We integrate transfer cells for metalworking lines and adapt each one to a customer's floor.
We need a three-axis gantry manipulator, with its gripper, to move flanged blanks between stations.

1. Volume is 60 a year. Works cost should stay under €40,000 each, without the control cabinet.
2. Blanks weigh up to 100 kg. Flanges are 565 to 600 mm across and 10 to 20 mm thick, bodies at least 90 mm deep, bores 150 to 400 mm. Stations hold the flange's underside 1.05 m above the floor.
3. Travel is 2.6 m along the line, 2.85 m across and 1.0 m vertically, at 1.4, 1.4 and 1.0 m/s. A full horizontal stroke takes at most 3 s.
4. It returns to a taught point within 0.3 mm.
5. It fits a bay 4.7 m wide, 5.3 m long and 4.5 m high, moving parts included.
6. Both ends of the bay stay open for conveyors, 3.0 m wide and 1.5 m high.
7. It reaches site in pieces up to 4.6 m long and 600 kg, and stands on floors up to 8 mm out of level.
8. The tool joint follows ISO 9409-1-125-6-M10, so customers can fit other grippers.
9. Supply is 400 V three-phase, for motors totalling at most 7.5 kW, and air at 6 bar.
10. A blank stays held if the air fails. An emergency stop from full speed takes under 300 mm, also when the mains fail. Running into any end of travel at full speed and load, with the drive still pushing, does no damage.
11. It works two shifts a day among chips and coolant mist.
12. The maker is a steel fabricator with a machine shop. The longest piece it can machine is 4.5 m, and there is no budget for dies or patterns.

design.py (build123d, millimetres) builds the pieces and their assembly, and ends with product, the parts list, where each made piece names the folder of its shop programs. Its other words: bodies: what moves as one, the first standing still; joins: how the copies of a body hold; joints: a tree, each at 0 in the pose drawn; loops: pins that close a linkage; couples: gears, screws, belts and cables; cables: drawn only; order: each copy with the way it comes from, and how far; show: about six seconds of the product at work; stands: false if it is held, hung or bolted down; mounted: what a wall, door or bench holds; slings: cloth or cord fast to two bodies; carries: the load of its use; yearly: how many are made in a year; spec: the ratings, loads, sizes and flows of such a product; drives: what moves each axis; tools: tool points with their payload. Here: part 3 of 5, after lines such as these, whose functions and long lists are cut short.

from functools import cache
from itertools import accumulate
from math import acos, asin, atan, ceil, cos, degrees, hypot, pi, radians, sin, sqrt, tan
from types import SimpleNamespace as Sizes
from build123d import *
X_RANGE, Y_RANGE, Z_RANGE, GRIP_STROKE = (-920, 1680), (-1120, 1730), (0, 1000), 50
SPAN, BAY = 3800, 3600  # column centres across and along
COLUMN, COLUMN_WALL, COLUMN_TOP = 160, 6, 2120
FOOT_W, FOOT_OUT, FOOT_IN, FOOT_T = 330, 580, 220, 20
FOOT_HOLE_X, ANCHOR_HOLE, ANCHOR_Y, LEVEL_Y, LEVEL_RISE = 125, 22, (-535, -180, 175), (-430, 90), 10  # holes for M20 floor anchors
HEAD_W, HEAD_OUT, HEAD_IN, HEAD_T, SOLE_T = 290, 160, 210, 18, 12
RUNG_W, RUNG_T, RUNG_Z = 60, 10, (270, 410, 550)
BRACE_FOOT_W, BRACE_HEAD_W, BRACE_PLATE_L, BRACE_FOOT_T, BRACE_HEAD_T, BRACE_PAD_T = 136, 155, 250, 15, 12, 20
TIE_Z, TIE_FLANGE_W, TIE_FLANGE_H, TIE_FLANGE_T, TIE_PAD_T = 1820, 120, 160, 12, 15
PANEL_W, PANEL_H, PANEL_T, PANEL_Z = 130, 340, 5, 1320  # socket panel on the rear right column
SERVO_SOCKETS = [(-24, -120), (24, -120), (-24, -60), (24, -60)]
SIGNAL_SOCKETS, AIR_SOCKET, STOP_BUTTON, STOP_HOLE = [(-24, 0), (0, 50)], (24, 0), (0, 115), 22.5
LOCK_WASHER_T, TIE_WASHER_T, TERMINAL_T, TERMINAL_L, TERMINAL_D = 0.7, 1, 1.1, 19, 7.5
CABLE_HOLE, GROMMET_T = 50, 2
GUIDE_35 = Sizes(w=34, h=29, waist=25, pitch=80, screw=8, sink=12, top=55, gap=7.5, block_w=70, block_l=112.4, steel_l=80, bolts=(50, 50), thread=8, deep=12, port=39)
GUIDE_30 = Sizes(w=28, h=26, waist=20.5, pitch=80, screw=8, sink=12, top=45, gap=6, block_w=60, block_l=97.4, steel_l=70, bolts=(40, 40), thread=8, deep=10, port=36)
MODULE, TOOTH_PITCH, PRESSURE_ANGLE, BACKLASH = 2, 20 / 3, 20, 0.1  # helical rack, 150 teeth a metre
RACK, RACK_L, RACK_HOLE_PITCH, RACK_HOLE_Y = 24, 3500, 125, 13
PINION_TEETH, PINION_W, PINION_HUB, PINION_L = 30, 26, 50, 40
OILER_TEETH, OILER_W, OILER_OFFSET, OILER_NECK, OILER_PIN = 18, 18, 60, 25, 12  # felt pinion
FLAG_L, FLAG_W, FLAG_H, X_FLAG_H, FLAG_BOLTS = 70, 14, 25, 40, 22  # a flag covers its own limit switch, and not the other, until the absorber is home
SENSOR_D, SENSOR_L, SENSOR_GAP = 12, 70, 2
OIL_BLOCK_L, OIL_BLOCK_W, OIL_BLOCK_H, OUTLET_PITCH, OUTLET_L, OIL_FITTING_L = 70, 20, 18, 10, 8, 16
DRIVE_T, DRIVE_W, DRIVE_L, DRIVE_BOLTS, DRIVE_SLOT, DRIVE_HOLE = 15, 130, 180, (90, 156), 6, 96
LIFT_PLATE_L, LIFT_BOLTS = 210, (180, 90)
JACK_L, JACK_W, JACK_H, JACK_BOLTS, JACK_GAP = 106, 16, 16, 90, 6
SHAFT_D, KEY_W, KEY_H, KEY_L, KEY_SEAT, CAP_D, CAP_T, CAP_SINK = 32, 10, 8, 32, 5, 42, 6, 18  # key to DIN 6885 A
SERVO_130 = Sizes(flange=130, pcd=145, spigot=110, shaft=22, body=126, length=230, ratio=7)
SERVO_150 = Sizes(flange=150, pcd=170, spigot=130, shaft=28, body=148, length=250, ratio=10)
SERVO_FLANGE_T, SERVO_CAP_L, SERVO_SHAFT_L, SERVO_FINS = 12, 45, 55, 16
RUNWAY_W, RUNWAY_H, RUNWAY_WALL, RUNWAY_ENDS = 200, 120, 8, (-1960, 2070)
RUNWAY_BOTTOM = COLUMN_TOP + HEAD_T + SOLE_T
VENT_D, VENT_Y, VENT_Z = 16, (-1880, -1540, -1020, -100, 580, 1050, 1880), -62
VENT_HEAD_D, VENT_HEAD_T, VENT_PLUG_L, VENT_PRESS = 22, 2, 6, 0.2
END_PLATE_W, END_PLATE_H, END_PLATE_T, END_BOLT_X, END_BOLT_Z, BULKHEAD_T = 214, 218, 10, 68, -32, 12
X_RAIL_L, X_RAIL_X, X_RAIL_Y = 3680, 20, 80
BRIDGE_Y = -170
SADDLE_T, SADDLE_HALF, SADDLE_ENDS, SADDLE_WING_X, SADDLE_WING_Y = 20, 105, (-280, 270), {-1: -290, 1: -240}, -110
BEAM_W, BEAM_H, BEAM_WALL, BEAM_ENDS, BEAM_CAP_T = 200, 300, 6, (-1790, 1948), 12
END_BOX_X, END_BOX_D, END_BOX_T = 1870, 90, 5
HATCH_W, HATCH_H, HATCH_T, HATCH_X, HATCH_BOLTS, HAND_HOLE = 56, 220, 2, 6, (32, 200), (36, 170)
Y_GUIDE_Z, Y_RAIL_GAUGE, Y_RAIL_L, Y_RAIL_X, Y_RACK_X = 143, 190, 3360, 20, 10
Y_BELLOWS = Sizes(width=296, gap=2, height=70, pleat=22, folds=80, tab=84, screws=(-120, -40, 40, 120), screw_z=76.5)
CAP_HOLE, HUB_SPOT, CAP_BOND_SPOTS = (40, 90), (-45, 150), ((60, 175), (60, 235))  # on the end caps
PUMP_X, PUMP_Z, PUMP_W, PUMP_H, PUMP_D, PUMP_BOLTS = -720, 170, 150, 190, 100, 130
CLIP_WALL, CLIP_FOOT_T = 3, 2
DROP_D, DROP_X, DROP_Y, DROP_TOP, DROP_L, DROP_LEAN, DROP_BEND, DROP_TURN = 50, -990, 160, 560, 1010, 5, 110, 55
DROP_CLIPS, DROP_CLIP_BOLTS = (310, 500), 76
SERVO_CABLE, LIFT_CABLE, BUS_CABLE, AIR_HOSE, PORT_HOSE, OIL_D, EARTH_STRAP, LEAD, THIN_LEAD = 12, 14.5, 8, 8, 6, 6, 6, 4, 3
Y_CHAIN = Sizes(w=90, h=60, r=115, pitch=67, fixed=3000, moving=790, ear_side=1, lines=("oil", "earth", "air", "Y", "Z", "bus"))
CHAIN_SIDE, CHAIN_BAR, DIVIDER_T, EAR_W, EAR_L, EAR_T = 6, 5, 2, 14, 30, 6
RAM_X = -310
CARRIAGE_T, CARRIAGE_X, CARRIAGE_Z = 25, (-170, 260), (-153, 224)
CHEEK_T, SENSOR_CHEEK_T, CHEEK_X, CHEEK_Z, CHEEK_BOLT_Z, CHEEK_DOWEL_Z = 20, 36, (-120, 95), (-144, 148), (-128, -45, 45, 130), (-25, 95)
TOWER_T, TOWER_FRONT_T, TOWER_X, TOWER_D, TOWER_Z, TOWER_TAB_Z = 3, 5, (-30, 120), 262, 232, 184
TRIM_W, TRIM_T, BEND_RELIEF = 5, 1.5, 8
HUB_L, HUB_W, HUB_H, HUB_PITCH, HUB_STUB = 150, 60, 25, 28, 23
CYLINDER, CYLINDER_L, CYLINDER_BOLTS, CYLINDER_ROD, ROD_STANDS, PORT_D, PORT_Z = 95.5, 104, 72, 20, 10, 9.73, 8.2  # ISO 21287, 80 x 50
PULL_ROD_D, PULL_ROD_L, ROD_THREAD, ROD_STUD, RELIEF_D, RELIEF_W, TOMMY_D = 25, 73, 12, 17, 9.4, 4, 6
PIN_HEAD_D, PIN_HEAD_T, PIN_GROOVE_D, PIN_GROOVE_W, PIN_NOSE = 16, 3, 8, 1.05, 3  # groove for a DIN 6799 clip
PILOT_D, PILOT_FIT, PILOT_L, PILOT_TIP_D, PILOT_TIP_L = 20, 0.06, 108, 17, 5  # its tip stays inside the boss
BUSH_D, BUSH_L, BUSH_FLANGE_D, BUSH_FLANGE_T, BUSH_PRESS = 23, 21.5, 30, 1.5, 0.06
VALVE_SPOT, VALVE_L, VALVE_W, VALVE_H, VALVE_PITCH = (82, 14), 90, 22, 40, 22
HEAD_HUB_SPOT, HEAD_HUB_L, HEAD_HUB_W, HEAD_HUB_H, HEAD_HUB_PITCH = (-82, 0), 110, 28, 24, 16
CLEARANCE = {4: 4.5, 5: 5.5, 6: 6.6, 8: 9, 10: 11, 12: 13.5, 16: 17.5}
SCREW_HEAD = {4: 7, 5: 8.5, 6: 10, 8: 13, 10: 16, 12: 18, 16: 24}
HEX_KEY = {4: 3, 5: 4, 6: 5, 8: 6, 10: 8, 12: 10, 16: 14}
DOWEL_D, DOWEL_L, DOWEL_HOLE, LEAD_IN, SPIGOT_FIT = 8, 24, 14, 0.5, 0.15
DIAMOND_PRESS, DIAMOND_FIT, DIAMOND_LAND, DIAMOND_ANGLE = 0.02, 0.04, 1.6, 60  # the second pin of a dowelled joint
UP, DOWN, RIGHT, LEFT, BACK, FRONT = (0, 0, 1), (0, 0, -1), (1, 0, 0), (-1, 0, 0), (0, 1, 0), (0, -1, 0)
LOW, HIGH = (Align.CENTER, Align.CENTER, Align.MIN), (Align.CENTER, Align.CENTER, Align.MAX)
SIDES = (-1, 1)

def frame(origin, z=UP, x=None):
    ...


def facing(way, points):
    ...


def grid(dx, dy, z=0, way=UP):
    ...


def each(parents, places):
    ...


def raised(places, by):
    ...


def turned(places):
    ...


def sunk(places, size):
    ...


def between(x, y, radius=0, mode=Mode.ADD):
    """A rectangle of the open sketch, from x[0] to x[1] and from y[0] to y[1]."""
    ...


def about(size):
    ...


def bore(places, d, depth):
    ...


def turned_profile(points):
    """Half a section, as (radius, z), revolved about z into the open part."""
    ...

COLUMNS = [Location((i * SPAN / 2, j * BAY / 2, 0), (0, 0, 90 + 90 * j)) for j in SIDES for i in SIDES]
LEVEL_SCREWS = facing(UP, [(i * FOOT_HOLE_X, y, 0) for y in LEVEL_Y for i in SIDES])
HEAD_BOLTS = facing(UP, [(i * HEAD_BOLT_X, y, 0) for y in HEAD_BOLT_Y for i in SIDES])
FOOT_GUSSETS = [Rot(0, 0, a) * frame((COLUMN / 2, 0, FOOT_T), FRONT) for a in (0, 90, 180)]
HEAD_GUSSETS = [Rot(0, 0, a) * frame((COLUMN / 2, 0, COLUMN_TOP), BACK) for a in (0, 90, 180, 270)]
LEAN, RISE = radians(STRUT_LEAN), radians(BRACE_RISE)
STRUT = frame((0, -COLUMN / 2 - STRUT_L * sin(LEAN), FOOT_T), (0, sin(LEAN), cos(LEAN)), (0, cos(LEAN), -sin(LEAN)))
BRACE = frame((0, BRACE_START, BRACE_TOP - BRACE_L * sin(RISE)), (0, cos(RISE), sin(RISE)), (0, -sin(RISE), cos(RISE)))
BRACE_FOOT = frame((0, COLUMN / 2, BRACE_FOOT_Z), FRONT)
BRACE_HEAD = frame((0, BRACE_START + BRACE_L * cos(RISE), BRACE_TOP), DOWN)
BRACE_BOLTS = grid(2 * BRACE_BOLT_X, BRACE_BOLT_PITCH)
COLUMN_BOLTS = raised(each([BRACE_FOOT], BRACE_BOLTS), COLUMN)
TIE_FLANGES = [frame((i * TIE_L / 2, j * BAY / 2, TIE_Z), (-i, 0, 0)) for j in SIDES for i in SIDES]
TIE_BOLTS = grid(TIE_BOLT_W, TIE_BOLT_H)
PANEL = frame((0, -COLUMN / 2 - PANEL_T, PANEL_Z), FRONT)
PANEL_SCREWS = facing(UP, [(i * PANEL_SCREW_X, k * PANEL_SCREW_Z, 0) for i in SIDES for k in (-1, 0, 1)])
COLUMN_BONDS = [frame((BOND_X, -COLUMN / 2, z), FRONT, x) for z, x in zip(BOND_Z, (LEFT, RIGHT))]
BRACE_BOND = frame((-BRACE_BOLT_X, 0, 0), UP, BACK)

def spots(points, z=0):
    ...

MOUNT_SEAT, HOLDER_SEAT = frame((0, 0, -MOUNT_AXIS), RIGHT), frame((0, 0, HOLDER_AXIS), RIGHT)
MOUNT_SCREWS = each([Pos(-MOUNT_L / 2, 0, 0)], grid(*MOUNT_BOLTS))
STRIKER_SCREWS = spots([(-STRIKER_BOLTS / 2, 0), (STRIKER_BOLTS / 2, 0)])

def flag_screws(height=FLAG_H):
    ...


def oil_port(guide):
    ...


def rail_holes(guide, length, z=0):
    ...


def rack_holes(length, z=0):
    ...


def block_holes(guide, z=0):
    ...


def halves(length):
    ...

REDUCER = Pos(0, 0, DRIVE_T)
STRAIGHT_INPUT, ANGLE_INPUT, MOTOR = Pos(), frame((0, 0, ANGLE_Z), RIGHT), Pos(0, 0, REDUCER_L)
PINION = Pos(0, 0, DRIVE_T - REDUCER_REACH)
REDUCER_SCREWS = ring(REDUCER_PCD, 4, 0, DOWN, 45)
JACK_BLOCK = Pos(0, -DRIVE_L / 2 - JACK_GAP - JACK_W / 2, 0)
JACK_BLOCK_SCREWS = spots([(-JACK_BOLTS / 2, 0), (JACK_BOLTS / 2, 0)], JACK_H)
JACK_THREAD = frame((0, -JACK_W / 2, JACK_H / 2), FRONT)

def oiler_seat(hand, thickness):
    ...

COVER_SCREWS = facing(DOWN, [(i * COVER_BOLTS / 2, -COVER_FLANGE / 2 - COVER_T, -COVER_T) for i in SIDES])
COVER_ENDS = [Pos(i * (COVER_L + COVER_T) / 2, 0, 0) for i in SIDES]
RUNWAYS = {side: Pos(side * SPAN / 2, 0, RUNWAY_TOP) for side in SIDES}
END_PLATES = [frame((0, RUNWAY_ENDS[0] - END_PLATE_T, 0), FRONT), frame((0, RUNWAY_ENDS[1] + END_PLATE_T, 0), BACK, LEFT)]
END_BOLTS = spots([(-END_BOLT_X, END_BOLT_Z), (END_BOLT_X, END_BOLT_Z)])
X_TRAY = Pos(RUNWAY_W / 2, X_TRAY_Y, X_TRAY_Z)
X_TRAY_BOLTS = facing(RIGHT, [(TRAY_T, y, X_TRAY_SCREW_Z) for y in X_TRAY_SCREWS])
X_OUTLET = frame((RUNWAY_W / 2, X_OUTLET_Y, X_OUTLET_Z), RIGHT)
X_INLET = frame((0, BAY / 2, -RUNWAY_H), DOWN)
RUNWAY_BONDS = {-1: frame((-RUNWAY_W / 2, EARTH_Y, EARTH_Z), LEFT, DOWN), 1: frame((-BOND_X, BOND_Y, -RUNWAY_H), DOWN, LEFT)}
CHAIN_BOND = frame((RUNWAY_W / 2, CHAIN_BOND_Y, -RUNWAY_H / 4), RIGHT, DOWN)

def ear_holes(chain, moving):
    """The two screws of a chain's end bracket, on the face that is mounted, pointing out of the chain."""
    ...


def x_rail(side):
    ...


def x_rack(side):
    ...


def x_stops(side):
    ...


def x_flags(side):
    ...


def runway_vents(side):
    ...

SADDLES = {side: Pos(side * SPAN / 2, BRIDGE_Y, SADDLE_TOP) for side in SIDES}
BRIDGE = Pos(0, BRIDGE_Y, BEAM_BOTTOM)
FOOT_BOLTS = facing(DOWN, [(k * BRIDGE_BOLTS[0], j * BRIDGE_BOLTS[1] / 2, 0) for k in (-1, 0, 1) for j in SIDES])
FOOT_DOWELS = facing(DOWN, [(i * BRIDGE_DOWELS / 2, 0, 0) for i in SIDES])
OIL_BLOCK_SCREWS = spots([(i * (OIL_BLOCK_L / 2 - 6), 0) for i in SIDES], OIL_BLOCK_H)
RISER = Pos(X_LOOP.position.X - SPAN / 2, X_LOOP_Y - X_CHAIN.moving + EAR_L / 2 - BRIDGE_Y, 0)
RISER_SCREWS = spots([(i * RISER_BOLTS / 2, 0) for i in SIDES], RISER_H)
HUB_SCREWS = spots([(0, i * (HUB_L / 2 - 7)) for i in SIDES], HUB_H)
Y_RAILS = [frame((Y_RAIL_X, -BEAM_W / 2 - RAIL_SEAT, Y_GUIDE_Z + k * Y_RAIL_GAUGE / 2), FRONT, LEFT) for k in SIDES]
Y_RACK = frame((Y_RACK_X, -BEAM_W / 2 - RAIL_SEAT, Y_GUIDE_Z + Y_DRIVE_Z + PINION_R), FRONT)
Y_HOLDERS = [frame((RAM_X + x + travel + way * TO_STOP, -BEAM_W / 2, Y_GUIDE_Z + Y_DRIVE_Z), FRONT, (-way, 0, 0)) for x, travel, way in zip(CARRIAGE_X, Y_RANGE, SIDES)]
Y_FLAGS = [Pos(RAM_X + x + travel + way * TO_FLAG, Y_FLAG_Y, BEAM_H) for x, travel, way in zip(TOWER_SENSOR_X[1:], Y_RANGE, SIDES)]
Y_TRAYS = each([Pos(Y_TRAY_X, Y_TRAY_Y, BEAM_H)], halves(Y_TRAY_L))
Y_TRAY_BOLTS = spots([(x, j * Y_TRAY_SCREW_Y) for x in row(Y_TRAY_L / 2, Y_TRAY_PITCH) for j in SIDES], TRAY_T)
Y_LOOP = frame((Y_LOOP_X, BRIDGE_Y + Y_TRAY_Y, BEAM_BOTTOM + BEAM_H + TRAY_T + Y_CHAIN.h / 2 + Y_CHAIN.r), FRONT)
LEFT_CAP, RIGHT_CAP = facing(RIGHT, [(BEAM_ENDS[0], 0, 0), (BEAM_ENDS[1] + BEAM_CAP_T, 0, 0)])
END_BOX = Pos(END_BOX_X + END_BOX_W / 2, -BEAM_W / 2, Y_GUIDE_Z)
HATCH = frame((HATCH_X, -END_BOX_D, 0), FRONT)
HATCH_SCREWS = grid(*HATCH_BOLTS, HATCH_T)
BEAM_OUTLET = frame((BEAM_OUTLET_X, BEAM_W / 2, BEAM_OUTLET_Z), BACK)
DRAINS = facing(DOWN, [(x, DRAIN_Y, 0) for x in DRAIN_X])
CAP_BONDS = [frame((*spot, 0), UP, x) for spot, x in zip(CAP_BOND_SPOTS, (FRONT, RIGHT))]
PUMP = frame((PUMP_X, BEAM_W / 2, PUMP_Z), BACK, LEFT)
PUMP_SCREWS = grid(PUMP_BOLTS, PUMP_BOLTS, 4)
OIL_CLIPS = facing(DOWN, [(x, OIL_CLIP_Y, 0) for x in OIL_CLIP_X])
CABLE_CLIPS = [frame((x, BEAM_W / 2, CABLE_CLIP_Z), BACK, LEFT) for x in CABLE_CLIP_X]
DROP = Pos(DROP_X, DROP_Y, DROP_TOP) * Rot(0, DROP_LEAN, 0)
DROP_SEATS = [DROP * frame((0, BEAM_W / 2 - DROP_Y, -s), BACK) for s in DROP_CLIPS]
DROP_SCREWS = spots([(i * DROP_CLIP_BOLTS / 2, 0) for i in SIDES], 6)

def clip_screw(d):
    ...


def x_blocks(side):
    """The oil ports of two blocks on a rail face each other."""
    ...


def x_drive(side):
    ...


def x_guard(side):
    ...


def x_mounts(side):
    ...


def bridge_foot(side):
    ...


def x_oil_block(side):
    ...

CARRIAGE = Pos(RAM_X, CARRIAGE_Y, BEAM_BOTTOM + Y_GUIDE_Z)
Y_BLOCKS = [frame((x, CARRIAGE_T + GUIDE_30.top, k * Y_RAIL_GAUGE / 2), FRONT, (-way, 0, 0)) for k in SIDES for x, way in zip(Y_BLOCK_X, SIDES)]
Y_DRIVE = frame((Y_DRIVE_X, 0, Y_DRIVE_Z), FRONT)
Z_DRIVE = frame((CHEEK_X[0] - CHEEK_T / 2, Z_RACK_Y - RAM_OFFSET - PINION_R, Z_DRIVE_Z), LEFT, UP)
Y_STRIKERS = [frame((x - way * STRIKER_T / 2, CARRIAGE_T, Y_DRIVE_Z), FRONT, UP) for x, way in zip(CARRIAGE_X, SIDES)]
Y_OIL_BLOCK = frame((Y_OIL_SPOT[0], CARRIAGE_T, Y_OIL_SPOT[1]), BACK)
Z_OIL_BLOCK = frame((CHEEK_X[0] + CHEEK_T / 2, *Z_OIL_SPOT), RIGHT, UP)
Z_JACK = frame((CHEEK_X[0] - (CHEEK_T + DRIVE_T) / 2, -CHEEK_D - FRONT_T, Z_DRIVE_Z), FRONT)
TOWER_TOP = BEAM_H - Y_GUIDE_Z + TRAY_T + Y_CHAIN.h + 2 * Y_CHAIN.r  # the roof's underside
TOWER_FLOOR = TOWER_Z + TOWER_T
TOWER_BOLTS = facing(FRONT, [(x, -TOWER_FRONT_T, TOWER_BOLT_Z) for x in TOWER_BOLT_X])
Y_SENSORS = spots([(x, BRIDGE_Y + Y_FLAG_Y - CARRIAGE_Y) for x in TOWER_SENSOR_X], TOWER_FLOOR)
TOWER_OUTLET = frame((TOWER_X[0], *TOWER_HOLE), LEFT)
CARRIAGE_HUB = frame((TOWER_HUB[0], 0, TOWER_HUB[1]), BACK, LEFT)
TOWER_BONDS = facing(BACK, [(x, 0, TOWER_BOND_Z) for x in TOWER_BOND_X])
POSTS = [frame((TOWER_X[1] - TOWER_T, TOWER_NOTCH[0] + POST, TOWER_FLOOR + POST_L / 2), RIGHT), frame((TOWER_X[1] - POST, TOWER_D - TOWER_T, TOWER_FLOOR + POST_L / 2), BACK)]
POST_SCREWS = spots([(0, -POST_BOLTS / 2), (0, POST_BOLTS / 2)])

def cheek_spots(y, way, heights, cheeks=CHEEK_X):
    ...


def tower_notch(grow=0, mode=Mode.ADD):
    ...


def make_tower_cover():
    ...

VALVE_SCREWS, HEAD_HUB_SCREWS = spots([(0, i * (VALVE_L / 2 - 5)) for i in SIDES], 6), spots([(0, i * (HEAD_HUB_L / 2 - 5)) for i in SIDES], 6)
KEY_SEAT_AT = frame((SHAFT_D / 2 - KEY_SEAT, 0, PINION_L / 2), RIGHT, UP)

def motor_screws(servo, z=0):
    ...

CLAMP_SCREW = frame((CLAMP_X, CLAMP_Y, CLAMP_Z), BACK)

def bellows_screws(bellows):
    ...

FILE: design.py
def make_vent_plug():
    r = (VENT_D + VENT_PRESS) / 2
    with BuildPart() as plug:
        turned_profile([(0, 0), (r - 1.5, 0), (r - 1.5, -VENT_PLUG_L), (r - 0.5, -VENT_PLUG_L), (r, 1 - VENT_PLUG_L), (r, 0), (VENT_HEAD_D / 2, 0), (VENT_HEAD_D / 2 - 2, VENT_HEAD_T), (0, VENT_HEAD_T)])
    return plug.part


def make_sensor():
    with BuildPart() as sensor:
        Cylinder(SENSOR_D / 2, SENSOR_L, align=LOW)
        chamfer(sensor.edges().filter_by(GeomType.CIRCLE), 0.5)
    return sensor.part


HUB_PORTS = spots([(i * HUB_PITCH / 2, (k - 1.5) * HUB_PITCH) for i in SIDES for k in range(4)], HUB_H + HUB_STUB)
HEAD_HUB_PORTS = spots([(0, (k - 2) * HEAD_HUB_PITCH) for k in range(5)], HEAD_HUB_H + 14)
VALVE_PORTS = spots([(0, k * VALVE_PITCH) for k in (-1, 0, 1)], VALVE_H + 14)


def make_fieldbus_box():
    with BuildPart() as box:
        with BuildSketch():
            RectangleRounded(HUB_W, HUB_L, 6)
        extrude(amount=HUB_H)
        with Locations(*HUB_PORTS):  # keyed M12 plugs
            Cylinder(7.5, HUB_STUB, align=HIGH)
        bore(HUB_SCREWS, CLEARANCE[5], HUB_H)
    return box.part


def footed_box(w, length, h, ports, port_d, screws):
    with BuildPart() as box:
        Box(w, length, 6, align=LOW)
        Box(w, length - 22, h, align=LOW)
        with Locations(*ports):
            Cylinder(port_d / 2, 14, align=HIGH)
        bore(screws, CLEARANCE[4], 6)
    return box.part


def make_gripper_box():
    return footed_box(HEAD_HUB_W, HEAD_HUB_L, HEAD_HUB_H, HEAD_HUB_PORTS, 10, HEAD_HUB_SCREWS)


def make_valve():
    return footed_box(VALVE_W, VALVE_L, VALVE_H, VALVE_PORTS, 13, VALVE_SCREWS)


def make_oil_pump():
    with BuildPart() as pump:
        with BuildSketch():
            RectangleRounded(PUMP_W, PUMP_H, 8)
        extrude(amount=4)
        with BuildSketch(Plane.XY.offset(4)):  # tank
            between(about(PUMP_W - 44), (-PUMP_H / 2, 15), 12)
        extrude(amount=PUMP_D - 14)
        with BuildSketch(Plane.XY.offset(4)):  # motor and timer
            between(about(PUMP_W - 38), (15, PUMP_H / 2), 6)
        extrude(amount=PUMP_D - 4)
        bore(PUMP_SCREWS, CLEARANCE[6], 4)
    return pump.part


SIDE_OUTLETS = facing(BACK, [(k * OUTLET_PITCH, OIL_BLOCK_W / 2 + OUTLET_L, OIL_BLOCK_H / 2) for k in range(-2, 3)])
TOP_OUTLETS = spots([(k * OUTLET_PITCH, 0) for k in range(-2, 3)], OIL_BLOCK_H + OUTLET_L)
OIL_SIDE_PORT, OIL_END_PORT = frame((0, -OIL_BLOCK_W / 2, OIL_BLOCK_H / 2), FRONT), frame((-OIL_BLOCK_L / 2, 0, OIL_BLOCK_H / 2), LEFT)


def make_oil_distributor(outlets):
    with BuildPart() as block:
        Box(OIL_BLOCK_L, OIL_BLOCK_W, OIL_BLOCK_H, align=LOW)
        with Locations(*outlets):  # metering valves
            Cylinder(4, OUTLET_L, align=HIGH)
        bore(OIL_BLOCK_SCREWS, CLEARANCE[5], OIL_BLOCK_H)
    return block.part


def make_oil_fitting():
    with BuildPart() as fitting:
        turned_profile([(1, -5), (3, -5), (3, 0), (5, 0), (5, OIL_FITTING_L - 3), (4, OIL_FITTING_L - 3), (4, OIL_FITTING_L), (LEAD / 2, OIL_FITTING_L), (LEAD / 2, 4), (1, 4)])
    return fitting.part


def make_clip(d):
    r = d / 2 + CLIP_WALL
    with BuildPart() as clip:
        with BuildSketch(Plane.YZ):
            with Locations((0, r)):
                Circle(r)
            between((0, 2 * r + 7), (0, CLIP_FOOT_T))
            with Locations((0, r)):
                Circle(d / 2 + 0.3, mode=Mode.SUBTRACT)
        extrude(amount=7, both=True)
        bore([clip_screw(d)], CLEARANCE[5], CLIP_FOOT_T)
    return clip.part


def drop_station(s):
    """A place on the conduit's centre line, s below its top, with z along it."""
    turn = max(s - DROP_L, 0) / DROP_BEND
    return frame((DROP_BEND * (cos(turn) - 1), 0, -min(s, DROP_L) - DROP_BEND * sin(turn)), (-sin(turn), 0, -cos(turn)), BACK)


DROP_END = DROP_L + DROP_BEND * radians(DROP_TURN)


def make_pendant_conduit():
    """An empty way down from the bridge for a user's lines; its steel spiral keeps the shape that it is bent to."""
    ribs = round(DROP_END / 20)
    rings = [(drop_station(DROP_END * k / (2 * ribs)), DROP_D / 2 - 3 * (k % 2)) for k in range(2 * ribs + 1)]
    with BuildPart() as conduit:
        add(Solid.make_loft([Wire.make_circle(r, Plane(place)) for place, r in rings], ruled=True))
        add(Solid.make_loft([Wire.make_circle(DROP_D / 2 - 6, Plane(place)) for place, _ in rings[:1] + rings[-13:-2]], ruled=True), mode=Mode.SUBTRACT)
    return conduit.part


def make_conduit_clip():
    middle = DROP_Y - BEAM_W / 2
    with BuildPart() as clip:
        with BuildSketch(Plane.XZ):
            between(about(DROP_CLIP_BOLTS + 18), (0, 6))
            between(about(DROP_D + 8), (0, middle))
            with Locations((0, middle)):
                Circle(DROP_D / 2 + 4)
                Circle(DROP_D / 2, mode=Mode.SUBTRACT)
        extrude(amount=12, both=True)
        bore(DROP_SCREWS, CLEARANCE[6], 6)
    return clip.part


def panel_fitting(thread, inside, collar, d, outside, way=0):
    """Screws in at z = 0 and seats on its hexagon."""
    with BuildPart() as fitting:
        Cylinder(thread / 2, inside, align=HIGH)
        with BuildSketch():
            RegularPolygon(collar / 2, 6, major_radius=False)
        extrude(amount=5)
        Cylinder(d / 2, outside, align=LOW)
        if way:
            bore([Pos(0, 0, outside)], way, outside + inside)
        else:
            bore([Pos(0, 0, outside)], d - 4, outside / 2)
    return fitting.part


def make_grommet(wall, hole=CABLE_HOLE):
    """A lip on each side of the wall holds it; the inner one is a barb."""
    r, t = hole / 2, GROMMET_T
    with BuildPart() as grommet:
        turned_profile([(r - t, -wall - t), (r - 0.5, -wall - t), (r + 1, -wall), (r, -wall), (r, 0), (r + 3, 0), (r + 3, t), (r - 1, t), (r - t, 1)])
    return grommet.part


def make_edge_trim():
    with BuildPart() as trim:
        with BuildSketch(Plane.YZ.offset(TOWER_X[1] + TRIM_T)):
            tower_notch(TRIM_W)
            tower_notch(-TRIM_T, Mode.SUBTRACT)
            between((-TOWER_D, 0), (TOWER_Z, TOWER_TOP), mode=Mode.SUBTRACT)  # its ends butt on the tower's front
        extrude(amount=-TOWER_T - 2 * TRIM_T)
        add(make_tower_cover(), mode=Mode.SUBTRACT)
    return trim.part


def make_earth_lug():
    with BuildPart() as lug:
        with BuildSketch():
            Circle(5.5)
            between(about(5), (0, TERMINAL_L))
            Circle(3.25, mode=Mode.SUBTRACT)
        extrude(amount=TERMINAL_T)
        with Locations(frame((0, TERMINAL_L, TERMINAL_D / 2), BACK)):  # crimped barrel
            Cylinder(TERMINAL_D / 2, 10, align=HIGH)
    return lug.part


def make_stop_button():
    with BuildPart() as button:
        turned_profile([(0, -40), (10, -40), (10, -10), (11, -10), (11, 0), (15, 0), (15, 12), (9, 12), (9, 22), (20, 22), (20, 29), (14, 34), (0, 35)])
    return button.part


CYLINDER_THREADS = grid(CYLINDER_BOLTS, CYLINDER_BOLTS, CYLINDER_L)
CYLINDER_PORTS = facing(FRONT, [(0, -CYLINDER / 2, z) for z in (PORT_Z, CYLINDER_L - PORT_Z)])
JAW_SENSORS = facing(UP, [(2 - CYLINDER / 2, y, z) for y, z in ((-12, 20), (12, 62))])


def make_cylinder_body():
    with BuildPart() as body:
        with BuildSketch():
            RectangleRounded(CYLINDER, CYLINDER, 9.5)
            with Locations(*[(place.position.X, place.position.Y) for place in JAW_SENSORS]):  # sensor grooves
                Circle(2.5, mode=Mode.SUBTRACT)
        extrude(amount=CYLINDER_L)
        bore(CYLINDER_THREADS, 10, 20)
        bore(CYLINDER_PORTS, PORT_D, 7.5)  # G1/8
        bore([Pos(0, 0, CYLINDER_L)], CYLINDER_ROD + 0.1, 20)
        with Locations((0, 0, 14)):
            Cylinder(40, GRIP_STROKE + 24, align=LOW, mode=Mode.SUBTRACT)
    return body.part


def make_cylinder_rod():
    top = CYLINDER_L + ROD_STANDS
    with BuildPart() as rod:
        turned_profile([(0, 14), (39.95, 14), (39.95, 38), (CYLINDER_ROD / 2, 38), (CYLINDER_ROD / 2, top), (0, top)])
        bore([Pos(0, 0, top)], ROD_THREAD, 20)
    return rod.part


def make_jaw_sensor():
    with BuildPart() as sensor:
        Cylinder(2.5, 22, align=LOW)
    return sensor.part


def port_fitting(d, h):
    """Screws into a G1/8 port at z = 0; the hose leaves along +x, and the pilot line from the top."""
    with BuildPart() as fitting:
        Cylinder(PORT_D / 2, 6, align=HIGH)
        Cylinder(d / 2, h, align=LOW)
        with Locations(frame((0, 0, 14), RIGHT)):
            Cylinder(6, 22, align=LOW)
    return fitting.part


def make_bush():
    r = (BUSH_D + BUSH_PRESS) / 2
    with BuildPart() as bush:
        turned_profile([(PILOT_D / 2, BUSH_FLANGE_T), (BUSH_FLANGE_D / 2, BUSH_FLANGE_T), (BUSH_FLANGE_D / 2, 0), (r, 0), (r, BUSH_FLANGE_T - BUSH_L), (PILOT_D / 2, BUSH_FLANGE_T - BUSH_L)])
    return bush.part


# ================================================================ standard parts
def hex_socket(z, key, depth):
    with BuildSketch(Plane.XY.offset(z)) as socket:
        RegularPolygon(key / 2, 6, major_radius=False)
    extrude(socket.sketch, -depth, mode=Mode.SUBTRACT)


def shank(size, length):
    return [(0, -length), (size / 2 - 0.6, -length), (size / 2, 0.6 - length)]

@cache
def cap_screw(size, length):
    r = SCREW_HEAD[size] / 2
    with BuildPart() as screw:
        turned_profile([*shank(size, length), (size / 2, 0), (r, 0), (r, size), (0, size)])
        hex_socket(size, HEX_KEY[size], 0.55 * size)
    return screw.part


@cache
def button_screw(size, length):
    r, h = {5: (4.75, 2.75), 6: (5.25, 3.3)}[size]
    with BuildPart() as screw:
        turned_profile([*shank(size, length), (size / 2, 0), (r, 0), (0.9 * r, 0.4 * h), (0.45 * r, h), (0, h)])
        hex_socket(h, size - 2, 0.6 * h)
    return screw.part


def countersunk_screw(size, length):
    with BuildPart() as screw:
        turned_profile([*shank(size, length), (size / 2, -0.62 * size), (1.12 * size, 0), (0, 0)])
        hex_socket(0, 5, 3.5)
    return screw.part


def set_screw(size, length):
    with BuildPart() as screw:
        turned_profile([*shank(size, length), (size / 2, 0), (0, 0)])
        hex_socket(0, size / 2, 0.39 * min(length, 20))
    return screw.part


def hexagon(flats, height, hole=0):
    with BuildPart() as nut:
        with BuildSketch():
            RegularPolygon(flats / 2, 6, major_radius=False)
            if hole:
                Circle(hole / 2, mode=Mode.SUBTRACT)
        extrude(amount=height)
    return nut.part


def hex_bolt(length):
    with BuildPart() as bolt:
        add(hexagon(13, 5.3))
        Cylinder(4, length, align=HIGH)
    return bolt.part


def washer(hole, d, t):
    with BuildPart() as ring_:
        Cylinder(d / 2, t, align=LOW)
        bore([Pos(0, 0, t)], hole, t)
    return ring_.part


def dowel(d, length):
    with BuildPart() as pin:
        Cylinder(d / 2, length, align=LOW)
        chamfer(pin.edges().filter_by(GeomType.CIRCLE), d / 10)
    return pin.part


def diamond_pin():
    """A round shank to press in, and a head that bears on two lands, at +y and -y."""
    r, head, half, edge = (DOWEL_D + DIAMOND_PRESS) / 2, (DOWEL_D - DIAMOND_FIT) / 2, DOWEL_L / 2, DOWEL_D / 10
    slope = tan(radians(DIAMOND_ANGLE / 2))
    tip = sqrt(head**2 - (DIAMOND_LAND / 2) ** 2) + DIAMOND_LAND / 2 / slope
    with BuildPart() as pin:
        turned_profile([(0, 0), (r - edge, 0), (r, edge), (r, half), (head, half), (head, DOWEL_L - edge), (head - edge, DOWEL_L), (0, DOWEL_L)])
        with BuildSketch(Plane.XY.offset(half)):
            Circle(DOWEL_D)
            Polygon((tip * slope, 0), (0, tip), (-tip * slope, 0), (0, -tip), mode=Mode.SUBTRACT)
        extrude(amount=half, mode=Mode.SUBTRACT)
    return pin.part


def e_clip():
    with BuildPart() as clip:
        with BuildSketch():
            Circle(8)
            Circle(PIN_GROOVE_D / 2, mode=Mode.SUBTRACT)
            between((0, 8), about(6.9), mode=Mode.SUBTRACT)
        extrude(amount=1)
    return clip.part


# ================================================================ putting it together
# Screws on bridge, carriage and ram, and the gripper's rods, go in with medium thread locker.
# Dowels are m6 in H7, drawn at their nominal size and shut in at both ends
AT, BODIES, JOINS, JOINTS, COUPLES, LOOPS, SLINGS = {}, {"frame": []}, [], [], [], [], []
X_BELLOWS_RUNS = {"Runway bellows front": (RUNWAY_ENDS[0], BRIDGE_Y + SADDLE_ENDS[0]), "Runway bellows rear": (BRIDGE_Y + SADDLE_ENDS[1], RUNWAY_ENDS[1])}
Y_BELLOWS_RUNS = {"Bridge bellows left": (BEAM_ENDS[0], RAM_X + CARRIAGE_X[0]), "Bridge bellows right": (RAM_X + CARRIAGE_X[1], END_BOX_X)}
BELLOWS_L = {name: end - start for name, (start, end) in (X_BELLOWS_RUNS | Y_BELLOWS_RUNS).items()}
HAND = {-1: "left", 1: "right"}


def xyz(place, point=(0, 0, 0)):
    return [round(v, 4) for v in (place * Pos(point)).position]


def heading(place, way=UP):
    return [round(v, 6) + 0 for v in (place * Pos(way)).position - place.position]


def latest(name, back=0):
    return f"{name}-{len(AT[name]) - back}"


def stand(body, name, place, **joins):
    """One more copy of a piece on a body; weld, press and clamp list the copies that it is joined to."""
    AT.setdefault(name, []).append(place)
    BODIES.setdefault(body, []).append(latest(name))
    JOINS.extend([latest(name), host, how] for how, hosts in joins.items() for host in hosts)
    return latest(name)


def put(body, name, places, way=UP, travel=150, **joins):
    """Copies come in one by one, each from that way of its own frame."""
    return [{"put": [stand(body, name, place, **joins)], "from": heading(place, way), "travel": travel} for place in places]


def put_all(body, name, places, travel, **joins):
    """Small parts come in along their own axes, those of one direction in one step."""
    ways = {}
    for place in places:
        ways.setdefault(tuple(heading(place)), []).append(stand(body, name, place, **joins))
    return [{"put": copies, "from": list(way), "travel": travel} for way, copies in ways.items()]


def screw(body, size, length, places, head="Cap"):
    return put_all(body, f"{head} screw M{size}x{length}", places, length + 30)


def unit(parts, way, travel):
    return [{"put": [stand(*part) for part in parts], "from": way, "travel": travel}]


def group(name, steps, *path):
    return [{"group": name, "steps": steps}, {"put": [f"@{name}"], "path": [list(move) for move in path]}]


def hinge(name, on, place):
    JOINTS.append({"name": name, "type": "hinge", "on": on, "moves": name, "at": xyz(place), "axis": heading(place)})


def slide(name, on, moves, place, way, travel):
    JOINTS.append({"name": name, "type": "slide", "on": on, "moves": moves, "at": xyz(place), "axis": heading(place, way), "range": list(travel)})


def fit_rail(body, name, place, guide, length, screw_l):
    return put(body, name, [place], travel=100) + screw(body, guide.screw, screw_l, each([place], rail_holes(guide, length, guide.h - guide.sink)))


def fit_rack(body, name, place, length):
    return put(body, name, [place], travel=100) + screw(body, 6, 25, each([place], sunk(rack_holes(length, RACK), 6)))


def fit_flags(body, places, name="Switch flag", height=FLAG_H):
    return put(body, name, places, travel=50) + screw(body, 5, height, each(places, sunk(flag_screws(height), 5)))


def fit_sensors(body, seats, reach, name="Proximity sensor"):
    return put_all(body, name, raised(seats, -reach), SENSOR_L + 10) + put_all(body, "Sensor nut", seats, SENSOR_L)


def fit_absorbers(body, kind, seats):
    steps = [step for seat in seats for step in unit([(body, f"{kind} absorber", seat), (body, f"{kind} absorber rod", seat)], heading(seat), 100)]
    return steps + put_all(body, f"{kind} absorber ring", seats, 90)


def fit_oil_distributor(body, place, name="Oil distributor"):
    return put(body, name, [place], travel=30) + screw(body, 5, 25, each([place], OIL_BLOCK_SCREWS))


def fit_oil_fittings(body, blocks, guide):
    return put_all(body, "Oil fitting", each(blocks, [oil_port(guide)]), 20)


def fit_clips(name, places, d):
    return put_all("bridge", name, places, 40) + screw("bridge", 5, 8, each(places, [clip_screw(d)]), "Button")


def fit_bonds(body, seats):
    """A serrated washer bites through the paint under each lug."""
    lugs = raised(seats, LOCK_WASHER_T)
    steps = put_all(body, "Lock washer M6", seats, 20) + put_all(body, "Earth lug", lugs, 20)
    return steps + put_all(body, "Washer M6", raised(lugs, TERMINAL_T), 20) + screw(body, 6, 10, raised(lugs, TERMINAL_T + 1.6))


def fit_dowels(body, seats, host):
    return put_all(body, "Dowel 8", raised(seats, -DOWEL_L / 2), 60, press=[host])


def fit_dowel_pair(body, seats, *hosts):
    """A round dowel locates the piece; a diamond pin, relieved toward it, only keeps the piece from turning."""
    first, second = seats
    clocked = frame(second.position, heading(second), tuple(first.position - second.position))
    return fit_dowels(body, [first], hosts[0]) + put_all(body, "Diamond pin", raised([clocked], -DOWEL_L / 2), 60, press=[hosts[-1]])


def slide_blocks(body, name, places, rail, length, lift):
    """Guide blocks go on over the rail's end, the farthest first."""
    steps = []
    for place in sorted(places, key=lambda place: (rail.inverse() * place).position.X):
        run = length / 2 - (rail.inverse() * place).position.X + 60
        steps.append({"put": [stand(body, name, place)], "path": [heading(rail, (run, 0, 0)), heading(rail, (0, 0, lift))]})
    return steps


def fit_oiler(name, body, drive, hand, depth, wheel):
    seat = drive * oiler_seat(hand, depth)
    hinge(f"{name} oiler", body, seat)
    return unit([(body, "Oiler axle", seat), (f"{name} oiler", wheel, seat * Pos(0, 0, -OILER_NECK - OILER_W))], heading(seat, DOWN), 40)


def fit_drive(name, body, drive, joint, sense, rack, wheel, plug_turn=0, turn=0):
    """Plate, reducer, pinion and motor are built up on the bench, lowered in beside the rack and slid into mesh."""
    lifts, kind = joint == "Z", {"X": "Angle", "Y": "Travel", "Z": "Lift"}[joint]
    servo, motor, plate, bolts = (SERVO_150, "Lift motor", "Lift plate", LIFT_BOLTS) if lifts else (SERVO_130, "Travel motor", "Drive plate", DRIVE_BOLTS)
    pinion, rotor, cap = f"{name} pinion", f"{name} rotor", drive * PINION * frame((0, 0, -CAP_T), DOWN)
    reducer = drive * REDUCER * Rot(0, 0, turn)
    inlet = reducer * (ANGLE_INPUT if joint == "X" else STRAIGHT_INPUT)
    bench = put(body, plate, [drive])
    bench += unit([(body, f"{kind} reducer", reducer), (rotor, f"{kind} reducer input", inlet), (pinion, f"{kind} reducer output", drive * PINION)], heading(drive), 120)
    bench += screw(body, 8, 20, each([drive], sunk(REDUCER_SCREWS, 8)))
    bench += put(pinion, "Parallel key", [drive * PINION * KEY_SEAT_AT], travel=30) + put(pinion, "Pinion", [drive * PINION], DOWN, 60)
    bench += put(pinion, "Shaft cap", [cap], travel=20) + screw(pinion, 8, 20, [cap], "Countersunk")
    bench += unit([(body, motor, inlet * MOTOR * Rot(0, 0, plug_turn)), (rotor, f"{motor} rotor", inlet * MOTOR)], heading(inlet), 100)
    bench += screw(body, 8, 25, each([inlet * MOTOR], motor_screws(servo, SERVO_FLANGE_T)))
    bench += put_all(rotor, "Cap screw M6x20", [inlet * CLAMP_SCREW], 120)
    JOINS.append([latest(f"{motor} rotor"), latest(f"{kind} reducer input"), "clamp"])
    hinge(pinion, body, drive)
    hinge(rotor, body, inlet)
    COUPLES.extend([
        {"follows": pinion, "drive": joint, "ratio": sense * 360 / PINION_TEETH / TOOTH_PITCH, "between": [latest("Pinion"), rack]},
        {"follows": f"{name} oiler", "drive": joint, "ratio": sense * 360 / OILER_TEETH / TOOTH_PITCH, "between": [wheel, rack]},
        {"follows": rotor, "drive": pinion, "ratio": servo.ratio, "between": [latest(f"{kind} reducer input"), latest(f"{kind} reducer output")], "unit": True}])
    steps = group(f"{name} drive", bench, heading(drive, (0, -DRIVE_SLOT, 0)), heading(drive, (0, 0, 150)))
    steps += put_all(body, "Washer M8", each([drive], grid(*bolts, DRIVE_T)), 30) + screw(body, 8, 30, each([drive], grid(*bolts, DRIVE_T + 1.6)))
    if lifts:
        return steps + fit_jack_screw(body, CARRIAGE * Z_JACK, Z_DRIVE.position.Y - DRIVE_W / 2 - Z_JACK.position.Y, 50)
    block = drive * JACK_BLOCK
    return steps + put(body, "Jack block", [block], travel=40) + screw(body, 6, 30, each([block], JACK_BLOCK_SCREWS)) + fit_jack_screw(body, block * JACK_THREAD, JACK_W + JACK_GAP, 35)


def fit_jack_screw(body, seat, reach, length):
    return put_all(body, "Nut M8", [seat], 20) + screw(body, 8, length, raised([seat], length - reach), "Jack")


def fit_bellows(name, place, bellows, start, end, *path):
    """The cloth is bonded to two end frames, and each is screwed to one of the bodies."""
    ends, plate = (place, place * Pos(0, 0, BELLOWS_L[name]) * Rot(0, 180, 0)), f"{name.split()[0]} cover frame"
    steps = put(start, name, [place])
    cloth = latest(name)
    SLINGS.append([cloth, start, end])
    steps += put(start, plate, ends[:1], DOWN, glue=[cloth]) + put(end, plate, ends[1:], DOWN, glue=[cloth])
    steps = group(cloth.lower(), steps, *path)
    return steps + screw(start, 5, 12, each(ends[:1], bellows_screws(bellows))) + screw(end, 5, 12, each(ends[1:], bellows_screws(bellows)))


def ear_seats(loop, chain, moving):
    return raised(turned(each([loop], ear_holes(chain, moving))), EAR_T)


def fit_chain(name, loop, chain, way, start, end):
    steps = put(start, name, [loop], way, 400)
    SLINGS.append([latest(name), start, end])
    return steps + screw(start, 5, 16, ear_seats(loop, chain, False))


def bolt_chain_end(body, loop, chain, sheet, length):
    return screw(body, 5, length, raised(each([loop], ear_holes(chain, True)), sheet), "Button") + put_all(body, "Nut M5", ear_seats(loop, chain, True), 15)


def weld_column(k):
    at, name = COLUMNS[k], "Feed column" if k == 3 else "Column"
    steps = put("frame", "Foot plate", [at * Pos(0, 0, FOOT_T)])
    steps += put_all("frame", "Levelling screw", each([at * Pos(0, 0, FOOT_T + LEVEL_RISE)], LEVEL_SCREWS), 40)
    steps += put("frame", name, [at], weld=[latest("Foot plate")])
    foot, column = latest("Foot plate"), latest(name)
    steps += put_all("frame", "Crush sleeve", each([at], COLUMN_BOLTS), COLUMN + 30, weld=[column])
    steps += put("frame", "Head plate", [at * Pos(0, 0, COLUMN_TOP + HEAD_T)], weld=[column])
    steps += put("frame", "Gusset", each([at], FOOT_GUSSETS), RIGHT, weld=[column, foot])
    steps += put("frame", "Gusset", each([at], HEAD_GUSSETS), RIGHT, weld=[column, latest("Head plate")])
    steps += put("frame", "Strut", [at * STRUT], (-cos(LEAN), 0, -sin(LEAN)), weld=[column, foot])
    for rung, z in zip(("Low rung", "Middle rung", "Top rung"), RUNG_Z):
        steps += put("frame", rung, [at * Pos(0, -COLUMN / 2, z)], RIGHT, weld=[column, latest("Strut")])
    steps += put("frame", "Tie pad", raised([TIE_FLANGES[k]], -TIE_FLANGE_T), weld=[column])
    return group(f"column {k + 1}", steps, (0, 0, 300))


def fit_tie(side, flanges):
    steps = put("frame", "Tie bar", [Pos(0, side * BAY / 2, TIE_Z)]) + put("frame", "Tie flange", flanges, DOWN, weld=[latest("Tie bar")])
    seats = each(flanges, TIE_BOLTS)  # serrated washers carry the earth across to the left half of the frame
    return group(f"tie {len(AT['Tie bar'])}", steps, (0, side * 300, 0)) + put_all("frame", "Lock washer M12", seats, 30) + screw("frame", 12, 25, raised(seats, TIE_WASHER_T))


def fit_brace(at, outward):
    steps = put("frame", "Knee brace", [at * BRACE])
    steps += put("frame", "Brace foot", [at * BRACE_FOOT], weld=[latest("Knee brace")]) + put("frame", "Brace head", [at * BRACE_HEAD], DOWN, weld=[latest("Knee brace")])
    steps = group(f"brace {len(AT['Knee brace'])}", steps, (outward * 300, 0, 0))
    foot, head = each([at], COLUMN_BOLTS), each([at * BRACE_HEAD], BRACE_BOLTS)
    return steps + put_all("frame", "Washer M12", foot + head, 30) + screw("frame", 12, 180, raised(foot, 2.5)) + screw("frame", 12, 30, raised(head, 2.5))


def fit_runway(side):
    at, name, columns = RUNWAYS[side], f"Runway {HAND[side]}", COLUMNS[side > 0::2]
    soles, rail, stops = each(columns, [Pos(0, 0, RUNWAY_BOTTOM)]), at * x_rail(side), each([at], x_stops(side))
    steps = put("frame", name, [at])
    tube = [latest(name)]
    steps += put("frame", "Bulkhead", raised(each([at], END_PLATES), -END_PLATE_T), weld=tube) + put("frame", "Sole plate", soles, DOWN, weld=tube)
    steps += put("frame", "Runway rail pad", each([rail], halves(X_RAIL_L)), weld=tube) + put("frame", "Runway rack pad", each([at * x_rack(side)], halves(RACK_L)), weld=tube)
    steps += put("frame", "Stop block", stops, weld=tube) + put("frame", "Brace pad", raised(each(columns, [BRACE_HEAD]), -BRACE_HEAD_T), weld=tube)
    if side > 0:
        steps += put("frame", "Runway grommet", each([at], [X_INLET, X_OUTLET]), travel=40)
    steps += put_all("frame", "Vent plug", each([at], runway_vents(side)), 20, press=tube)
    seats = each(soles, HEAD_BOLTS)
    steps = group(name.lower(), steps, (0, 0, 300)) + put_all("frame", "Washer M16", seats, 30) + screw("frame", 16, 35, raised(seats, 3))
    steps += fit_brace(columns[0], side) + fit_brace(columns[1], side)
    steps += fit_rail("frame", "Runway rail", rail, GUIDE_35, X_RAIL_L, 30) + fit_rack("frame", "Rack", at * x_rack(side), RACK_L) + fit_flags("frame", each([at], x_flags(side)), "Runway flag", X_FLAG_H)
    blocks = each([SADDLES[side]], x_blocks(side))
    steps += slide_blocks("bridge", "Saddle block", blocks, rail, X_RAIL_L, 100) + fit_oil_fittings("bridge", blocks, GUIDE_35)
    return steps + put("frame", "End plate", each([at], END_PLATES)) + screw("frame", 10, 20, each(each([at], END_PLATES), END_BOLTS))


BONDS = each([COLUMNS[3]], COLUMN_BONDS) + [RUNWAYS[side] * RUNWAY_BONDS[side] for side in (1, -1)] + [COLUMNS[0] * BRACE_HEAD * BRACE_BOND, RUNWAYS[1] * CHAIN_BOND]


def fit_supply():
    panel, tray = COLUMNS[3] * PANEL, RUNWAYS[1] * X_TRAY
    steps = put("frame", "Socket panel", [panel])
    for name, points in (("Servo socket", SERVO_SOCKETS), ("Signal socket", SIGNAL_SOCKETS), ("Air inlet", [AIR_SOCKET]), ("Stop button", [STOP_BUTTON])):
        steps += put_all("frame", name, each([panel], spots(points)), 60)
    steps += put_all("frame", "Button ring nut", turned(each([panel], spots([STOP_BUTTON], -PANEL_T))), 50)
    steps = group("socket panel", steps, heading(panel, (0, 0, 100))) + screw("frame", 6, 12, each([panel], PANEL_SCREWS), "Button")
    steps += put("frame", "Runway tray", [tray], RIGHT) + screw("frame", 6, 12, each([tray], X_TRAY_BOLTS), "Button")
    return steps + fit_bonds("frame", BONDS)


def fit_saddle(side):
    at = SADDLES[side]
    foot, mounts = at * bridge_foot(side), each([at], x_mounts(side))
    steps = put("bridge", f"Saddle {HAND[side]}", [at]) + fit_oil_distributor("bridge", at * x_oil_block(side))
    steps += put("bridge", "Absorber mount", mounts, DOWN, 30) + screw("bridge", 10, 25, sunk(raised(each(mounts, MOUNT_SCREWS), SADDLE_T), 10))
    steps += fit_absorbers("bridge", "Travel", each(mounts, [MOUNT_SEAT]))
    steps += fit_oiler(f"X {HAND[side]}", "bridge", at * x_drive(side), side, SADDLE_T, "Oiler wheel")
    steps = fit_dowel_pair("bridge", each([foot], FOOT_DOWELS), f"Bridge foot-{1 + (side > 0)}") + group(f"saddle {HAND[side]}", steps, (0, 0, -100))
    seats = raised(each([foot], FOOT_BOLTS), SADDLE_T)
    return steps + put_all("bridge", "Washer M12", seats, 30) + screw("bridge", 12, 35, raised(seats, 2.5))


def fit_pinion_guard(at):
    steps = put("bridge", "Pinion guard", [at]) + put("bridge", "Guard end", each([at], COVER_ENDS), DOWN, weld=[latest("Pinion guard")])
    return group(latest("Pinion guard").lower(), steps, heading(at, (0, -150, 0))) + screw("bridge", 5, 12, each([at], COVER_SCREWS), "Button")


def fit_bridge():
    rails, holders = each([BRIDGE], Y_RAILS), each([BRIDGE], Y_HOLDERS)
    steps = put("bridge", "Bridge beam", [BRIDGE])
    beam = [latest("Bridge beam")]
    steps += put("bridge", "Bridge foot", [SADDLES[side] * bridge_foot(side) for side in SIDES], DOWN, weld=beam)
    steps += put("bridge", "Left cap", [BRIDGE * LEFT_CAP], DOWN, weld=beam) + put("bridge", "Right cap", [BRIDGE * RIGHT_CAP], weld=beam)
    steps += put("bridge", "End box", [BRIDGE * END_BOX], FRONT, weld=beam + [latest("Right cap")]) + put("bridge", "Absorber holder", holders, weld=beam)
    steps += put("bridge", "Bridge rail pad", each(rails, halves(Y_RAIL_L)), weld=beam) + put("bridge", "Bridge rack pad", each([BRIDGE * Y_RACK], halves(RACK_L)), weld=beam)
    for rail, blocks in zip(rails, (Y_BLOCKS[:2], Y_BLOCKS[2:])):
        steps += fit_rail("bridge", "Bridge rail", rail, GUIDE_30, Y_RAIL_L, 25) + slide_blocks("carriage", "Carriage block", each([CARRIAGE], blocks), rail, Y_RAIL_L, 150)
    steps += fit_rack("bridge", "Rack", BRIDGE * Y_RACK, RACK_L) + fit_absorbers("bridge", "Travel", each(holders, [HOLDER_SEAT])) + fit_flags("bridge", each([BRIDGE], Y_FLAGS))
    steps += fit_oil_fittings("carriage", each([CARRIAGE], Y_BLOCKS), GUIDE_30) + put_all("bridge", "Vent plug", each([BRIDGE], DRAINS), 20, press=beam)
    steps += put("bridge", "Bridge tray", each([BRIDGE], Y_TRAYS)) + screw("bridge", 5, 8, each(each([BRIDGE], Y_TRAYS), Y_TRAY_BOLTS), "Button")
    steps = group("bridge", steps + fit_saddle(-1) + fit_saddle(1), (0, 0, 400))
    for side in SIDES:
        at = SADDLES[side]
        steps += screw("bridge", 8, 20, sunk(each(each([at], x_blocks(side)), block_holes(GUIDE_35, SADDLE_T)), 8))
        steps += fit_drive(f"X {HAND[side]}", "bridge", at * x_drive(side), "X", -side, f"Rack-{1 + (side > 0)}", f"Oiler wheel-{1 + (side > 0)}", 90, 90 + 90 * side)
        steps += fit_pinion_guard(at * x_guard(side))
    return steps


BRIDGE_HUB = BRIDGE * RIGHT_CAP * Pos(*HUB_SPOT)


def fit_bridge_services():
    seats, hatch, riser = each([BRIDGE], DROP_SEATS), BRIDGE * END_BOX * HATCH, SADDLES[1] * RISER
    steps = put("bridge", "Fieldbus box", [BRIDGE_HUB]) + screw("bridge", 5, 35, each([BRIDGE_HUB], HUB_SCREWS))
    steps += put("bridge", "Oil pump", [BRIDGE * PUMP]) + screw("bridge", 6, 12, each([BRIDGE * PUMP], PUMP_SCREWS))
    steps += fit_clips("Oil line clip", each([BRIDGE], OIL_CLIPS), OIL_D) + fit_clips("Cable clip", each([BRIDGE], CABLE_CLIPS), SERVO_CABLE)
    steps += put("bridge", "Beam grommet", [BRIDGE * BEAM_OUTLET], travel=40) + fit_bonds("bridge", each([BRIDGE * RIGHT_CAP], CAP_BONDS))
    steps += put("bridge", "End box cover", [hatch * Pos(0, 0, HATCH_T)], travel=40) + screw("bridge", 5, 8, each([hatch], HATCH_SCREWS), "Button")
    steps += put("bridge", "Chain riser", [riser], travel=60) + screw("bridge", 6, 45, sunk(each([riser], RISER_SCREWS), 6))
    steps += put("bridge", "Cap grommet", each([BRIDGE], [RIGHT_CAP * Pos(CAP_HOLE), *turned([LEFT_CAP * Pos(*CAP_HOLE, -BEAM_CAP_T)])]), travel=40)
    drop = put("bridge", "Pendant conduit", [BRIDGE * DROP])
    drop += [{"put": [stand("bridge", "Conduit clip", seat, clamp=[latest("Pendant conduit")])], "from": heading(DROP), "travel": DROP_CLIPS[1] + 50} for seat in seats[::-1]]
    return steps + group("pendant drop", drop, (0, 150, 0)) + screw("bridge", 6, 12, each(seats, DROP_SCREWS))


def fit_carriage():
    on = lambda places: each([CARRIAGE], places)
    steps = put("carriage", "Carriage plate", [CARRIAGE]) + fit_oil_distributor("carriage", CARRIAGE * Y_OIL_BLOCK)
    steps += put("carriage", "Striker", on(Y_STRIKERS), DOWN, 30) + screw("carriage", 10, 30, sunk(raised(each(on(Y_STRIKERS), STRIKER_SCREWS), CARRIAGE_T), 10))
    steps += fit_oiler("Y", "carriage", CARRIAGE * Y_DRIVE, -1, CARRIAGE_T, "Carriage oiler wheel")
    for name, x in zip(("Drive cheek", "Sensor cheek"), CHEEK_X):
        steps += fit_dowel_pair("carriage", on(cheek_spots(0, FRONT, CHEEK_DOWEL_Z, [x])), latest("Carriage plate"))
        part = put("carriage", name, [CARRIAGE], FRONT)
        steps += group("drive cheek", part + fit_oil_distributor("carriage", CARRIAGE * Z_OIL_BLOCK, "Lift oil distributor"), (0, -150, 0)) if x < 0 else part
    steps += screw("carriage", 8, 30, sunk(on(cheek_spots(CARRIAGE_T, BACK, CHEEK_BOLT_Z)), 8))
    steps += fit_oiler("Z", "carriage", CARRIAGE * Z_DRIVE, 1, CHEEK_T, "Oiler wheel")
    steps = group("carriage", steps, (0, -300, 0)) + screw("carriage", 8, 25, sunk(each(on(Y_BLOCKS), block_holes(GUIDE_30, CARRIAGE_T)), 8))
    for (name, (x, _)), ends in zip(Y_BELLOWS_RUNS.items(), (("bridge", "carriage"), ("carriage", "bridge"))):
        steps += fit_bellows(name, BRIDGE * frame((x, -BEAM_W / 2, Y_GUIDE_Z), RIGHT, UP), Y_BELLOWS, *ends, (0, -300, 0))
    return steps + fit_drive("Y", "carriage", CARRIAGE * Y_DRIVE, "Y", 1, latest("Rack"), latest("Carriage oiler wheel"))


def fit_tower():
    hub, posts = CARRIAGE * CARRIAGE_HUB, each([CARRIAGE], POSTS)
    steps = fit_chain("Cable drag chain Y", Y_LOOP, Y_CHAIN, BACK, "bridge", "carriage")
    tower = put("carriage", "Tower front", [CARRIAGE]) + put("carriage", "Tower side", [CARRIAGE], BACK, 300, weld=[latest("Tower front")])
    tower += put("carriage", "Tower post", posts, weld=[latest("Tower front"), latest("Tower side")])
    tower += [{"put": [stand("carriage", "Fieldbus box", hub)], "path": [[0, 2, 0], [150, 0, 0]]}]
    tower += screw("carriage", 5, 30, each([hub], HUB_SCREWS)) + fit_bonds("carriage", each([CARRIAGE], TOWER_BONDS)) + put("carriage", "Tower grommet", [CARRIAGE * TOWER_OUTLET], travel=40)
    tower += fit_sensors("carriage", each([CARRIAGE], Y_SENSORS), TOWER_FLOOR + Y_GUIDE_Z - BEAM_H - FLAG_H - SENSOR_GAP)
    tower += put_all("carriage", "Sensor nut", turned(raised(each([CARRIAGE], Y_SENSORS), -TOWER_T)), SENSOR_L)
    steps += group("tower", tower, (0, -2, 0), (250, 0, 0)) + screw("carriage", 6, 16, each([CARRIAGE], TOWER_BOLTS), "Button")
    steps += bolt_chain_end("carriage", Y_LOOP, Y_CHAIN, TOWER_FRONT_T, 20)
    cover = put("carriage", "Tower cover", [CARRIAGE]) + put("carriage", "Edge trim", [CARRIAGE], FRONT, 70)
    steps += group("tower cover", cover, (100, 100, 0))
    return steps + screw("carriage", 5, 12, raised(each(posts, POST_SCREWS), TOWER_T), "Button")
